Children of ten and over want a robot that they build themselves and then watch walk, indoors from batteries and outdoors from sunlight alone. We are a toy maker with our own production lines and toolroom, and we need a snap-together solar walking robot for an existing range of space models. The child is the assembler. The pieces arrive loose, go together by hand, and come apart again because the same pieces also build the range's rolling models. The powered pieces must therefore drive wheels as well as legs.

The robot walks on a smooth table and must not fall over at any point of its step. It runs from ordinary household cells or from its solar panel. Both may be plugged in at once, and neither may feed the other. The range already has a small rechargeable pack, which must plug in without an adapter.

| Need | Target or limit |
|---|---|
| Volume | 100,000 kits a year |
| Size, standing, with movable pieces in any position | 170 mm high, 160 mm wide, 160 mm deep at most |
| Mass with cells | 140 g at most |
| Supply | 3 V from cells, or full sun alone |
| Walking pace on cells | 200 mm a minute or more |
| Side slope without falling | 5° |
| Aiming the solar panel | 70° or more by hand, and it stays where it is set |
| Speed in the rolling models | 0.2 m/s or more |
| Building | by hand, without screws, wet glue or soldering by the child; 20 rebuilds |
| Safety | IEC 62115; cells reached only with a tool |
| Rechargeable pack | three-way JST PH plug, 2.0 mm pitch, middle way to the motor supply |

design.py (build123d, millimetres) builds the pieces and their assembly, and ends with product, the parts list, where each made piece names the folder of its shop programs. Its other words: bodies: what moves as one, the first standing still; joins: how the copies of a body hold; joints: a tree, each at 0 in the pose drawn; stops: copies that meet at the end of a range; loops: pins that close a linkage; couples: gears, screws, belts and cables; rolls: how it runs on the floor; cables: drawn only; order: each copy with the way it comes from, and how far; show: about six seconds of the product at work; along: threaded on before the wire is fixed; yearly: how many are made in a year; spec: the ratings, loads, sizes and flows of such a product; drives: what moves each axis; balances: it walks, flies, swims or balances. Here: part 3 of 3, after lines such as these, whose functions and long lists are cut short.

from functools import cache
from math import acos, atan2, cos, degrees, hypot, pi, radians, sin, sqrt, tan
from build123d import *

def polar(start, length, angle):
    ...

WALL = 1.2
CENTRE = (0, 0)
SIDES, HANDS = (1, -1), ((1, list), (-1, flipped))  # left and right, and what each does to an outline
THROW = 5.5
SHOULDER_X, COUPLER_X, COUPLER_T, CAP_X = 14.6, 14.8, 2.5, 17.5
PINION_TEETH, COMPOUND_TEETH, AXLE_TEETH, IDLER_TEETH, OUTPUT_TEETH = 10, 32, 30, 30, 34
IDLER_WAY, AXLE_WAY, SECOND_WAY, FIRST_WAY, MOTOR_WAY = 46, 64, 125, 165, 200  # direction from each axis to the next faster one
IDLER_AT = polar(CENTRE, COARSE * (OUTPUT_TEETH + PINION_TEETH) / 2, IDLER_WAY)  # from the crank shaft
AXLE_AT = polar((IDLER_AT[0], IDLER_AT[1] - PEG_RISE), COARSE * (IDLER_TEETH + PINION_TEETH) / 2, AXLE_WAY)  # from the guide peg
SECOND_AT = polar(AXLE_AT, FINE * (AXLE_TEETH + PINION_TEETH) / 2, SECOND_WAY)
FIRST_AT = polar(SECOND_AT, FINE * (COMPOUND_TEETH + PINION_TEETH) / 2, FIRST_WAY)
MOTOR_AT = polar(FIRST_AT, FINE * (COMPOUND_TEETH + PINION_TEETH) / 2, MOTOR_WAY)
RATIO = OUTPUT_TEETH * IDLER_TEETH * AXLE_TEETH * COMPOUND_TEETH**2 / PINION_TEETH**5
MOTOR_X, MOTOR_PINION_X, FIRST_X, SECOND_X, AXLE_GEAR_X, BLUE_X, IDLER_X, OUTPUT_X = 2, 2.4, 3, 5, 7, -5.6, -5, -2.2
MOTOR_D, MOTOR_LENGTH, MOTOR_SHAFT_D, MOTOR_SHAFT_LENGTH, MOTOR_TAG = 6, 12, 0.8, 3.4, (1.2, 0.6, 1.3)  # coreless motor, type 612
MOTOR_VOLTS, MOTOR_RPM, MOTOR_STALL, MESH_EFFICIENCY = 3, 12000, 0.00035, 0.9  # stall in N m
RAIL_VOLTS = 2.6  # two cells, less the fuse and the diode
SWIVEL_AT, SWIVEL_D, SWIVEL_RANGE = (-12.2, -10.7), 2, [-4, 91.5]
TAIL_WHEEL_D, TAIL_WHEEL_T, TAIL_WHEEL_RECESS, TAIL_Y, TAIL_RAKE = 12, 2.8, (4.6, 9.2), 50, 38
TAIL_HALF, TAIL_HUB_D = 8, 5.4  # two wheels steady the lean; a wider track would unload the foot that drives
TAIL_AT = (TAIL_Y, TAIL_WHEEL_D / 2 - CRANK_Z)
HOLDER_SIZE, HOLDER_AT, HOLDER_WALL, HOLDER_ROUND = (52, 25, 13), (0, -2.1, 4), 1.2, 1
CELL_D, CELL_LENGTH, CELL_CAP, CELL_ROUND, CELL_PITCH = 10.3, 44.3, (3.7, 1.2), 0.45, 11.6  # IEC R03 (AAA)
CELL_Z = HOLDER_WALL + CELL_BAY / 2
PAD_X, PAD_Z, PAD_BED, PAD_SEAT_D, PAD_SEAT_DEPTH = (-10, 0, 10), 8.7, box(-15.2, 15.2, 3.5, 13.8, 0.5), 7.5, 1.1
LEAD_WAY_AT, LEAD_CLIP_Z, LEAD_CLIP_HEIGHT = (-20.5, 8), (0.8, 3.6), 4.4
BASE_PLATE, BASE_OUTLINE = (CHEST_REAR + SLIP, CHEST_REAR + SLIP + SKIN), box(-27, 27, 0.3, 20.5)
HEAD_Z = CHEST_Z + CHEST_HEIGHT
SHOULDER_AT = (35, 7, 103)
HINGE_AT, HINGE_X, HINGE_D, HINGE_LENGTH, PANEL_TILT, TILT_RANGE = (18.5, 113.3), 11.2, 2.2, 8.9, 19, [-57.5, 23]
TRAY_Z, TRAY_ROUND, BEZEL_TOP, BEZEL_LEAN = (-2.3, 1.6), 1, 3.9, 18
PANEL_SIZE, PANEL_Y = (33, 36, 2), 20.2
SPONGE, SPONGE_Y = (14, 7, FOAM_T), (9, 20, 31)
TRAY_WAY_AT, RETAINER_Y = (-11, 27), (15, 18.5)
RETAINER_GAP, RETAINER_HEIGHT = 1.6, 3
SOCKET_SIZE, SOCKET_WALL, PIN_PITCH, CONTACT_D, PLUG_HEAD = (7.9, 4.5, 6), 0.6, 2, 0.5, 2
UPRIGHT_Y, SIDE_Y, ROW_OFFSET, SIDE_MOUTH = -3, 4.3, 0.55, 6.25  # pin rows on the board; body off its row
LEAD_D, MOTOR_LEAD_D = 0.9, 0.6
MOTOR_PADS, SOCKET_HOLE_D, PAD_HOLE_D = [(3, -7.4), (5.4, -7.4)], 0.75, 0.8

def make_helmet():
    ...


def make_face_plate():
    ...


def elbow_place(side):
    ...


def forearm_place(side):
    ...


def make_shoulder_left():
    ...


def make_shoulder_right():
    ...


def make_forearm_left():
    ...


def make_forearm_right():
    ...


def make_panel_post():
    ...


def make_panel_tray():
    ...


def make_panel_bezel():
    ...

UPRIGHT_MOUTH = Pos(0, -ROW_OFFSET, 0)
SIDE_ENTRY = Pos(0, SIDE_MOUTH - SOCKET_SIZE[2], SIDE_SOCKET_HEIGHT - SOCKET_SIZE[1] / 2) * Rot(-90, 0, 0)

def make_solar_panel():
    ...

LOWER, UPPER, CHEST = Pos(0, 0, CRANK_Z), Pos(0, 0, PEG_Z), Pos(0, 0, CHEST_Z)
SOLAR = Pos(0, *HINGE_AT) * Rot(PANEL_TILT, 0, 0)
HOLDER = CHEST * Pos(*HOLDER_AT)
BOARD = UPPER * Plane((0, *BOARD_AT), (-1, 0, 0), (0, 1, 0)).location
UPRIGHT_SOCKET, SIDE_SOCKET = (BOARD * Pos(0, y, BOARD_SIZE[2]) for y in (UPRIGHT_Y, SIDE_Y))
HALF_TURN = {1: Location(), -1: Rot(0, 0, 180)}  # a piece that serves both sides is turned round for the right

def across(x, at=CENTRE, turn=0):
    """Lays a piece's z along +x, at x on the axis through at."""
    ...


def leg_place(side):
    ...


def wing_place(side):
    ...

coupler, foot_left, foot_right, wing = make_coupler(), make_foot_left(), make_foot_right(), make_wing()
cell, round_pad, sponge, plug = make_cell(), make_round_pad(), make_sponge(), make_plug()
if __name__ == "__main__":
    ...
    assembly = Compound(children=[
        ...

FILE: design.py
        *[HOLDER * HALF_TURN[side] * across(-CELL_LENGTH / 2, (CELL_PITCH / 2, CELL_Z)) * cell for side in SIDES],  # Cell
        *[CHEST * Pos(x, BASE_PLATE[0], PAD_Z) * Rot(90, 0, 0) * round_pad for x in PAD_X],  # Round pad
        Pos(0, 0, HEAD_Z) * make_face_plate(),  # Face plate-1
        Pos(0, 0, HEAD_Z) * make_helmet(),  # Helmet-1
        Pos(*SHOULDER_AT) * make_shoulder_left(),  # Shoulder left-1
        Pos(-SHOULDER_AT[0], *SHOULDER_AT[1:]) * make_shoulder_right(),  # Shoulder right-1
        elbow_place(1) * foot_right,  # Foot right-2
        elbow_place(-1) * foot_left,  # Foot left-2
        forearm_place(1) * make_forearm_left(),  # Forearm left-1
        forearm_place(-1) * make_forearm_right(),  # Forearm right-1
        *[wing_place(side) * wing for side in SIDES],  # Wing
        Pos(HINGE_X, *HINGE_AT) * make_panel_post(),  # Panel post-1
        SOLAR * make_panel_tray(),  # Panel tray-1
        SOLAR * make_panel_bezel(),  # Panel bezel-1
        SOLAR * Pos(0, PANEL_Y, BEZEL_TOP) * make_solar_panel(),  # Solar panel-1
        *[SOLAR * Pos(0, y, TRAY_Z[0] + WALL) * sponge for y in SPONGE_Y],  # Sponge
    ])

WHITE, DARK = "#eeeef2 plastic", "#3c4250 plastic"


def made(name, finish, material="ABS"):
    return {name: {"folder": name.lower().replace(" ", "_"), "material": material, "finish": finish}}


def handed(name, finish):
    return made(f"{name} left", finish) | made(f"{name} right", finish)


def spot(place, x=0, y=0, z=0):
    return [round(c, 3) for c in (place * Pos(x, y, z)).position]


def way(place, x=0, y=0, z=0):
    return spot(Rot(place.orientation), x, y, z)


def hinge(name, at, on="body", **words):
    return {"name": name, "type": "hinge", "on": on, "moves": name, "at": at, "axis": [1, 0, 0], **words}


def mesh(pinion, wheel, count, *copies):
    return {"follows": pinion, "drive": wheel, "ratio": -count / PINION_TEETH, "between": list(copies)}


def joins(kind, piece, *others):
    return [[other, piece, kind] for other in others]


def put(copies, direction=None, travel=None):
    step = {"put": [copies] if isinstance(copies, str) else copies}
    return step | {"from": direction, "travel": travel} if direction else step


def group(name, steps, direction=None, travel=None):
    return [{"group": name, "steps": steps}, put("@" + name, direction, travel)]


def motor_lead(side, pad_at, colour):
    """From a tag of the motor, up through the cradle's slot, along the right wall and down to its pad."""
    x, y, over = MOTOR_X - MOTOR_LENGTH - 0.9, MOTOR_AT[0] + side * MOTOR_TAG[0], 6 - side * 0.35
    stations = [((x, y, MOTOR_AT[1] + 0.2), UP), ((x, y, 3.2), UP), ((x, y + 3, over), BACK), ((x, 6, over), BACK),
                ((x, 14, over - 2), [0.2, 1, -0.5]), ((-pad_at[0] - 0.5, 20.6, -1.5), [0.2, 0.4, -1])]
    inside = [["body", spot(UPPER, *at), heading] for at, heading in stations]
    return {"d": MOTOR_LEAD_D, "finish": colour, "through": [*inside, ["body", spot(BOARD, *pad_at), BACK]]}


def plug_end(place, side):
    return ["body", spot(place, side * PIN_PITCH, ROW_OFFSET, SOCKET_SIZE[2] + PLUG_HEAD), way(place, z=-1)]


def battery_lead(side, colour):
    x, z = LEAD_WAY_AT
    x -= side * LEAD_D / 2
    back, clip = BASE_PLATE[1], BASE_PLATE[1] + LEAD_CLIP_HEIGHT - WALL
    stations = [((x, HOLDER_AT[1] + HOLDER_SIZE[1] / 2, z), BACK), ((x, back, z), BACK), ((x, clip, z - 3.4), DOWN), ((x, clip, 0), DOWN),
                ((x + 9, clip + 5 - side * LEAD_D, -5), [1, 0.6, -0.1])]
    behind = [["body", spot(CHEST, *at), heading] for at, heading in stations]
    return {"d": LEAD_D, "finish": colour, "through": [*behind, plug_end(SIDE_SOCKET * SIDE_ENTRY, side)]}


def panel_lead(side, colour):
    """Hangs in a loop behind the chest, which gives it slack for the tilt."""
    x, y = TRAY_WAY_AT
    x -= side * LEAD_D / 2
    level = TRAY_Z[0] - RETAINER_HEIGHT + LEAD_D
    stations = [((y, BEZEL_TOP - PANEL_SIZE[2]), DOWN), ((y, TRAY_Z[0] + WALL), DOWN), ((y - 4, level), FRONT),
                ((RETAINER_Y[0], level), FRONT), ((RETAINER_Y[0] - 6, level - 7), DOWN)]
    under = [["solar module", spot(SOLAR, x, *at), way(SOLAR, *heading)] for at, heading in stations]
    behind = [["body", spot(CHEST, x - 4, 30, 0), DOWN], ["body", spot(UPPER, x + 3, 40, 9), [0.5, 0.4, -1]]]
    return {"d": LEAD_D, "finish": colour, "through": [*under, *behind, plug_end(UPRIGHT_SOCKET * UPRIGHT_MOUTH, side)]}


def leg_steps(side, hand, n):
    out, front = [side, 0, 0], way(leg_place(side), y=-1)
    return [put(f"Coupler-{n}", out, 12), put([f"Retaining cap-{n}", f"Retaining cap-{n + 2}"], out, 10), put(f"Leg link {hand}-1", out, 12),
            put(f"Leg shell {hand}-1", front, 45), put(f"Foot {hand}-1", front, 30)]


def arm_steps(side, hand, other):
    return [put(f"Shoulder {hand}-1", [side, 0, 0], 12), put(f"Foot {other}-2", [side, 0, 0], 20), put(f"Forearm {hand}-1", way(forearm_place(side), z=1), 20)]


LEFT, RIGHT, BACK, FRONT, UP, DOWN = [1, 0, 0], [-1, 0, 0], [0, 1, 0], [0, -1, 0], [0, 0, 1], [0, 0, -1]
LEGS, ARMS = ((1, "left", 1), (-1, "right", 2)), ((1, "left", "right"), (-1, "right", "left"))
SKYWARD, SPONGES, PADS = way(SOLAR, z=1), ["Sponge-1", "Sponge-2", "Sponge-3"], ["Round pad-1", "Round pad-2", "Round pad-3"]
STRIDE, STEPPING = 10, -2
STALL_TORQUE = MOTOR_STALL * RAIL_VOLTS / MOTOR_VOLTS * RATIO * MESH_EFFICIENCY**5
CRANK_SPEED = MOTOR_RPM * 6 * RAIL_VOLTS / MOTOR_VOLTS / RATIO
ACETAL, WIRE = "acetal (POM)", "cold-heading steel C10C"
MOTOR = "coreless DC motor 6 x 12 with a 0.8 shaft, 3 V, 12000 rpm anticlockwise, 0.35 mN m and 0.17 A at stall"
product = {
    "name": "Solar Space Mech walking toy",
    "yearly": 100000,
    "pieces": {
        **handed("Upper housing", WHITE), **handed("Lower housing", WHITE), **made("Drum cover", WHITE),
        **made("Motor pinion", "yellow plastic", ACETAL), **made("Compound gear", "yellow plastic", ACETAL),
        **made("Axle gear", WHITE, ACETAL), **made("Blue pinion", "blue plastic", ACETAL),
        **made("Idler gear", DARK, ACETAL), **made("Output gear", DARK, ACETAL),
        **made("Gear pin", "nickel", WIRE), **made("Wheel axle", "nickel", WIRE), **made("Hex shaft", "nickel", WIRE), **made("Tail axle", "nickel", WIRE),
        **made("Wheel hub", WHITE), **made("Tyre", "black foam", "foam"), **made("Round pad", "black foam", "foam"), **made("Sponge", "black foam", "foam"),
        **made("Crank disc", DARK), **made("Coupler", DARK), **made("Retaining cap", DARK), **made("Landing gear leg", DARK), **made("Landing wheel", DARK),
        **handed("Leg link", WHITE), **handed("Leg shell", WHITE), **handed("Foot", DARK),
        **made("Waist plate", DARK), **made("Dome", DARK), **made("Chest base", DARK),
        **made("Chest shell", WHITE), **made("Face plate", DARK), **made("Helmet", WHITE),
        **handed("Shoulder", WHITE), **handed("Forearm", WHITE), **made("Wing", DARK),
        **made("Panel post", DARK), **made("Panel tray", DARK), **made("Panel bezel", WHITE),
        **made("Motor board", "green", "FR4"),
        "Motor": {"bought": MOTOR, "finish": "steel", "grams": 1.4},
        "Motor shaft": {"bought": MOTOR, "finish": "steel", "grams": 0.06},
        "Panel socket": {"bought": "JST PH socket B3B-PH-K, 2 A", "finish": "white plastic", "grams": 0.15},
        "Battery socket": {"bought": "JST PH socket S3B-PH-K, 2 A", "finish": "white plastic", "grams": 0.2},
        "Plug": {"bought": "JST PH plug PHR-3 with two crimped contacts, 2 A", "finish": "white plastic", "grams": 0.15},
        "Cell holder": {"bought": "battery holder 2 x AAA with spring contacts, leads and a 0.2 A resettable fuse between the cells, 3 V",
                        "finish": "black plastic", "material": "PP", "grams": 5},
        "Cell": {"bought": "CELL AAA", "grams": 11.5},
        "Solar panel": {"bought": "polycrystalline solar panel 33 x 36 with leads, 3 V 50 mA", "finish": "#1b2f9e plastic", "grams": 4},
    },
    "bodies": {
        "body": ["Upper housing left-1"],
        "rotor": ["Motor shaft-1", "Motor pinion-1"],
        "first gear": ["Compound gear-1"],
        "second gear": ["Compound gear-2"],
        "axle": ["Wheel axle-1", "Axle gear-1", "Blue pinion-1", "Wheel hub-1", "Wheel hub-2", "Tyre-1", "Tyre-2"],
        "idler": ["Idler gear-1"],
        "crank": ["Output gear-1", "Hex shaft-1", "Crank disc-1", "Crank disc-2", "Retaining cap-1", "Retaining cap-2"],
        **{f"{hand} leg": [f"Coupler-{n}", f"Leg link {hand}-1", f"Leg shell {hand}-1", f"Foot {hand}-1"] for _, hand, n in LEGS},
        **{f"{hand} tail wheel": [f"Landing wheel-{n}"] for _, hand, n in LEGS},
        "waist plate": ["Waist plate-1"],
        "solar module": ["Panel tray-1", "Panel bezel-1", "Solar panel-1", *SPONGES],
    },
    "joins": [
        *joins("press", "Upper housing left-1", "Upper housing right-1", "Retaining cap-3", "Dome-1"),
        *joins("press", "Upper housing right-1", "Motor-1", "Retaining cap-4", "Dome-1"),
        *joins("press", "Motor shaft-1", "Motor pinion-1"),
        *joins("press", "Wheel axle-1", "Axle gear-1", "Blue pinion-1", "Wheel hub-1", "Wheel hub-2"),
        *joins("solder", "Motor board-1", "Panel socket-1", "Battery socket-1"),
        *joins("press", "Panel socket-1", "Plug-1"), *joins("press", "Battery socket-1", "Plug-2"),
        *joins("press", "Lower housing left-1", "Lower housing right-1", "Landing gear leg-1"),
        *joins("press", "Lower housing right-1", "Landing gear leg-1"),
        *joins("press", "Landing gear leg-1", "Tail axle-1", "Tail axle-2"),
        *joins("press", "Hex shaft-1", "Output gear-1", "Crank disc-1", "Crank disc-2"),
        *(join for _, hand, n in LEGS for join in [
            *joins("snap", f"Lower housing {hand}-1", "Drum cover-1"), *joins("snap", f"Upper housing {hand}-1", f"Lower housing {hand}-1"),
            *joins("press", f"Wheel hub-{n}", f"Tyre-{n}"), *joins("press", f"Crank disc-{n}", f"Retaining cap-{n}"),
            *joins("press", f"Leg link {hand}-1", f"Coupler-{n}", f"Leg shell {hand}-1"), *joins("press", f"Leg shell {hand}-1", f"Foot {hand}-1")]),
        *joins("press", "Chest base-1", "Dome-1", "Shoulder left-1", "Shoulder right-1", "Wing-1", "Wing-2", "Panel post-1"),
        *joins("press", "Chest base-1", *PADS), *joins("snap", "Chest base-1", "Chest shell-1"),
        *joins("press", "Face plate-1", "Chest shell-1", "Helmet-1"),
        *(join for _, hand, other in ARMS for join in joins("press", f"Foot {other}-2", f"Shoulder {hand}-1", f"Forearm {hand}-1")),
        *joins("press", "Panel tray-1", "Panel bezel-1"),
        *joins("glue", "Panel tray-1", *SPONGES), *joins("glue", "Solar panel-1", *SPONGES),  # no glue is applied: the foam is self-adhesive on both faces
    ],
    "joints": [
        hinge("crank", spot(LOWER)),
        hinge("idler", spot(LOWER, 0, *IDLER_AT)),
        *(hinge(name, spot(UPPER, 0, *at)) for name, at in (("axle", AXLE_AT), ("second gear", SECOND_AT), ("first gear", FIRST_AT), ("rotor", MOTOR_AT))),
        *(hinge(f"{hand} leg", spot(LOWER, side * COUPLER_X, -side * THROW), on="crank") for side, hand, _ in LEGS),
        *(hinge(f"{hand} tail wheel", spot(LOWER, side * (TAIL_HALF - TAIL_WHEEL_T / 2), *TAIL_AT)) for side, hand, _ in LEGS),
        hinge("waist plate", spot(UPPER, 0, *SWIVEL_AT), range=SWIVEL_RANGE, holds_by=["Waist plate-1", "Upper housing left-1"]),
        hinge("solar module", spot(SOLAR, HINGE_X), range=TILT_RANGE, holds_by=["Panel post-1", "Panel tray-1"]),
    ],
    "stops": [
        {"joint": "waist plate", "at": SWIVEL_RANGE[0], "between": ["Waist plate-1", "Upper housing left-1"]},
        {"joint": "waist plate", "at": SWIVEL_RANGE[1], "between": ["Waist plate-1", "Lower housing left-1"]},
        {"joint": "solar module", "at": TILT_RANGE[0], "between": ["Panel tray-1", "Panel post-1"]},
        {"joint": "solar module", "at": TILT_RANGE[1], "between": ["Panel bezel-1", "Chest base-1"]},
    ],
    "loops": [{"between": [f"{hand} leg", "body"], "type": "slot", "at": spot(UPPER, side * COUPLER_X), "axis": [1, 0, 0], "along": way(leg_place(side), z=1)}
              for side, hand, _ in LEGS],
    "couples": [
        mesh("idler", "crank", OUTPUT_TEETH, "Idler gear-1", "Output gear-1"),
        mesh("axle", "idler", IDLER_TEETH, "Blue pinion-1", "Idler gear-1"),
        mesh("second gear", "axle", AXLE_TEETH, "Compound gear-2", "Axle gear-1"),
        mesh("first gear", "second gear", COMPOUND_TEETH, "Compound gear-1", "Compound gear-2"),
        mesh("rotor", "first gear", COMPOUND_TEETH, "Motor pinion-1", "Compound gear-1"),
    ],
    "drives": [{"joint": "crank", "by": ["Motor-1", "Motor shaft-1"],
                "rated": round(STALL_TORQUE / 3, 3), "peak": round(STALL_TORQUE, 3), "speed": round(CRANK_SPEED)}],
    "balances": True,
    # It shuffles. The foot that goes down leans the body by up to 11 degrees onto the other, which grips and drives while the first slides forward.
    "rolls": {"along": FRONT, "wheels": [[f"{hand} tail wheel", f"Landing wheel-{n}"] for _, hand, n in LEGS]},
    # Cells, 3 V, 0.15 A at stall: holder with its 0.2 A resettable fuse > red and black leads > Plug-2 > Battery socket > Schottky diode > motor rail.
    # Panel, 3 V, 50 mA in full sun: red and black leads > Plug-1 > Panel socket > Schottky diode > motor rail. The panel cannot charge the cells.
    # Each socket's middle pin lies on the motor rail: the kit's micro battery, which only its other models carry,
    # charges there from the source in the other socket, and runs the motor.
    "cables": [lead for side, pad_at, colour in zip(SIDES, MOTOR_PADS, ("black rubber", "red rubber"))
               for lead in (motor_lead(side, pad_at, colour), battery_lead(-side, colour), panel_lead(side, colour))],
    "order": [
        *group("upper gearbox", [
            put("Upper housing left-1"),
            *group("geared axle", [put("Wheel axle-1"), put("Axle gear-1", LEFT, 15), put("Blue pinion-1", RIGHT, 20)], RIGHT, 40),
            {"put": ["Compound gear-2"], "path": [[0, *(round(c, 2) for c in polar(CENTRE, 3, SECOND_WAY))], [-35, 0, 0]]},
            put(["Gear pin-1", "Gear pin-2"], RIGHT, 35), put("Compound gear-1", RIGHT, 35),
            *group("motor half", [
                put("Upper housing right-1"),
                *group("motor", [put(["Motor-1", "Motor shaft-1"]), put("Motor pinion-1", LEFT, 6)], LEFT, 20),
                *group("board", [put("Motor board-1"), put(["Panel socket-1", "Battery socket-1"], BACK, 8)], LEFT, 20)], RIGHT, 35),
            *(step for side, hand, n in LEGS for step in group(f"{hand} wheel", [put(f"Wheel hub-{n}"), put(f"Tyre-{n}", [side, 0, 0], 6)], [side, 0, 0], 10))]),
        put("Waist plate-1", DOWN, 60),
        *group("lower gearbox", [
            put("Lower housing left-1"), put("Gear pin-3", RIGHT, 20),
            *group("output shaft", [put("Hex shaft-1"), put("Output gear-1", LEFT, 20)], RIGHT, 30),
            *group("landing gear", [
                put("Landing gear leg-1"),
                *(step for side, hand, n in LEGS for step in group(
                    f"{hand} tail wheel", [put(f"Tail axle-{n}"), put(f"Landing wheel-{n}", [-side, 0, 0], 12)], [side, 0, 0], 10))], RIGHT, 15),
            put("Idler gear-1", RIGHT, 20), put("Lower housing right-1", RIGHT, 25),
            put("Crank disc-1", LEFT, 15), put("Crank disc-2", RIGHT, 15), put("Drum cover-1", DOWN, 20)], DOWN, 20),
        *(step for leg in LEGS for step in leg_steps(*leg)),
        put("Dome-1", UP, 25),
        *group("battery module", [
            put("Chest base-1"), put(PADS, FRONT, 25),
            *group("cells", [put("Cell holder-1"), put(["Cell-1", "Cell-2"], UP, 15)], FRONT, 30),
            put("Chest shell-1", FRONT, 35), put("Face plate-1", UP, 10), put("Helmet-1", UP, 12)], UP, 15),
        *({"put": [f"Wing-{n}"], "path": [[-side * 6, 0, 0], [0, 40, 0]]} for side, _, n in LEGS),
        *(step for arm in ARMS for step in arm_steps(*arm)),
        *group("solar module", [
            put("Panel tray-1"), put(SPONGES, SKYWARD, 10), put("Solar panel-1", SKYWARD, 10),
            {"put": ["Panel post-1"], "path": [way(SOLAR, z=3), way(SOLAR, y=-15)]}, put("Panel bezel-1", SKYWARD, 10)], BACK, 70),
        put("Plug-1", BACK, 10), put("Plug-2", UP, 10),
    ],
    "show": [
        {"move": {"solar module": 20}, "seconds": 1},
        {"move": {"crank": STEPPING * 360, "roll": -STEPPING * STRIDE}, "seconds": 4, "steady": True},
        {"move": {"solar module": 0, "waist plate": 50}, "seconds": 1},
    ],
    "spec": {"grams": 120, "volts": 3},  # the mass is an estimate, cells included
}
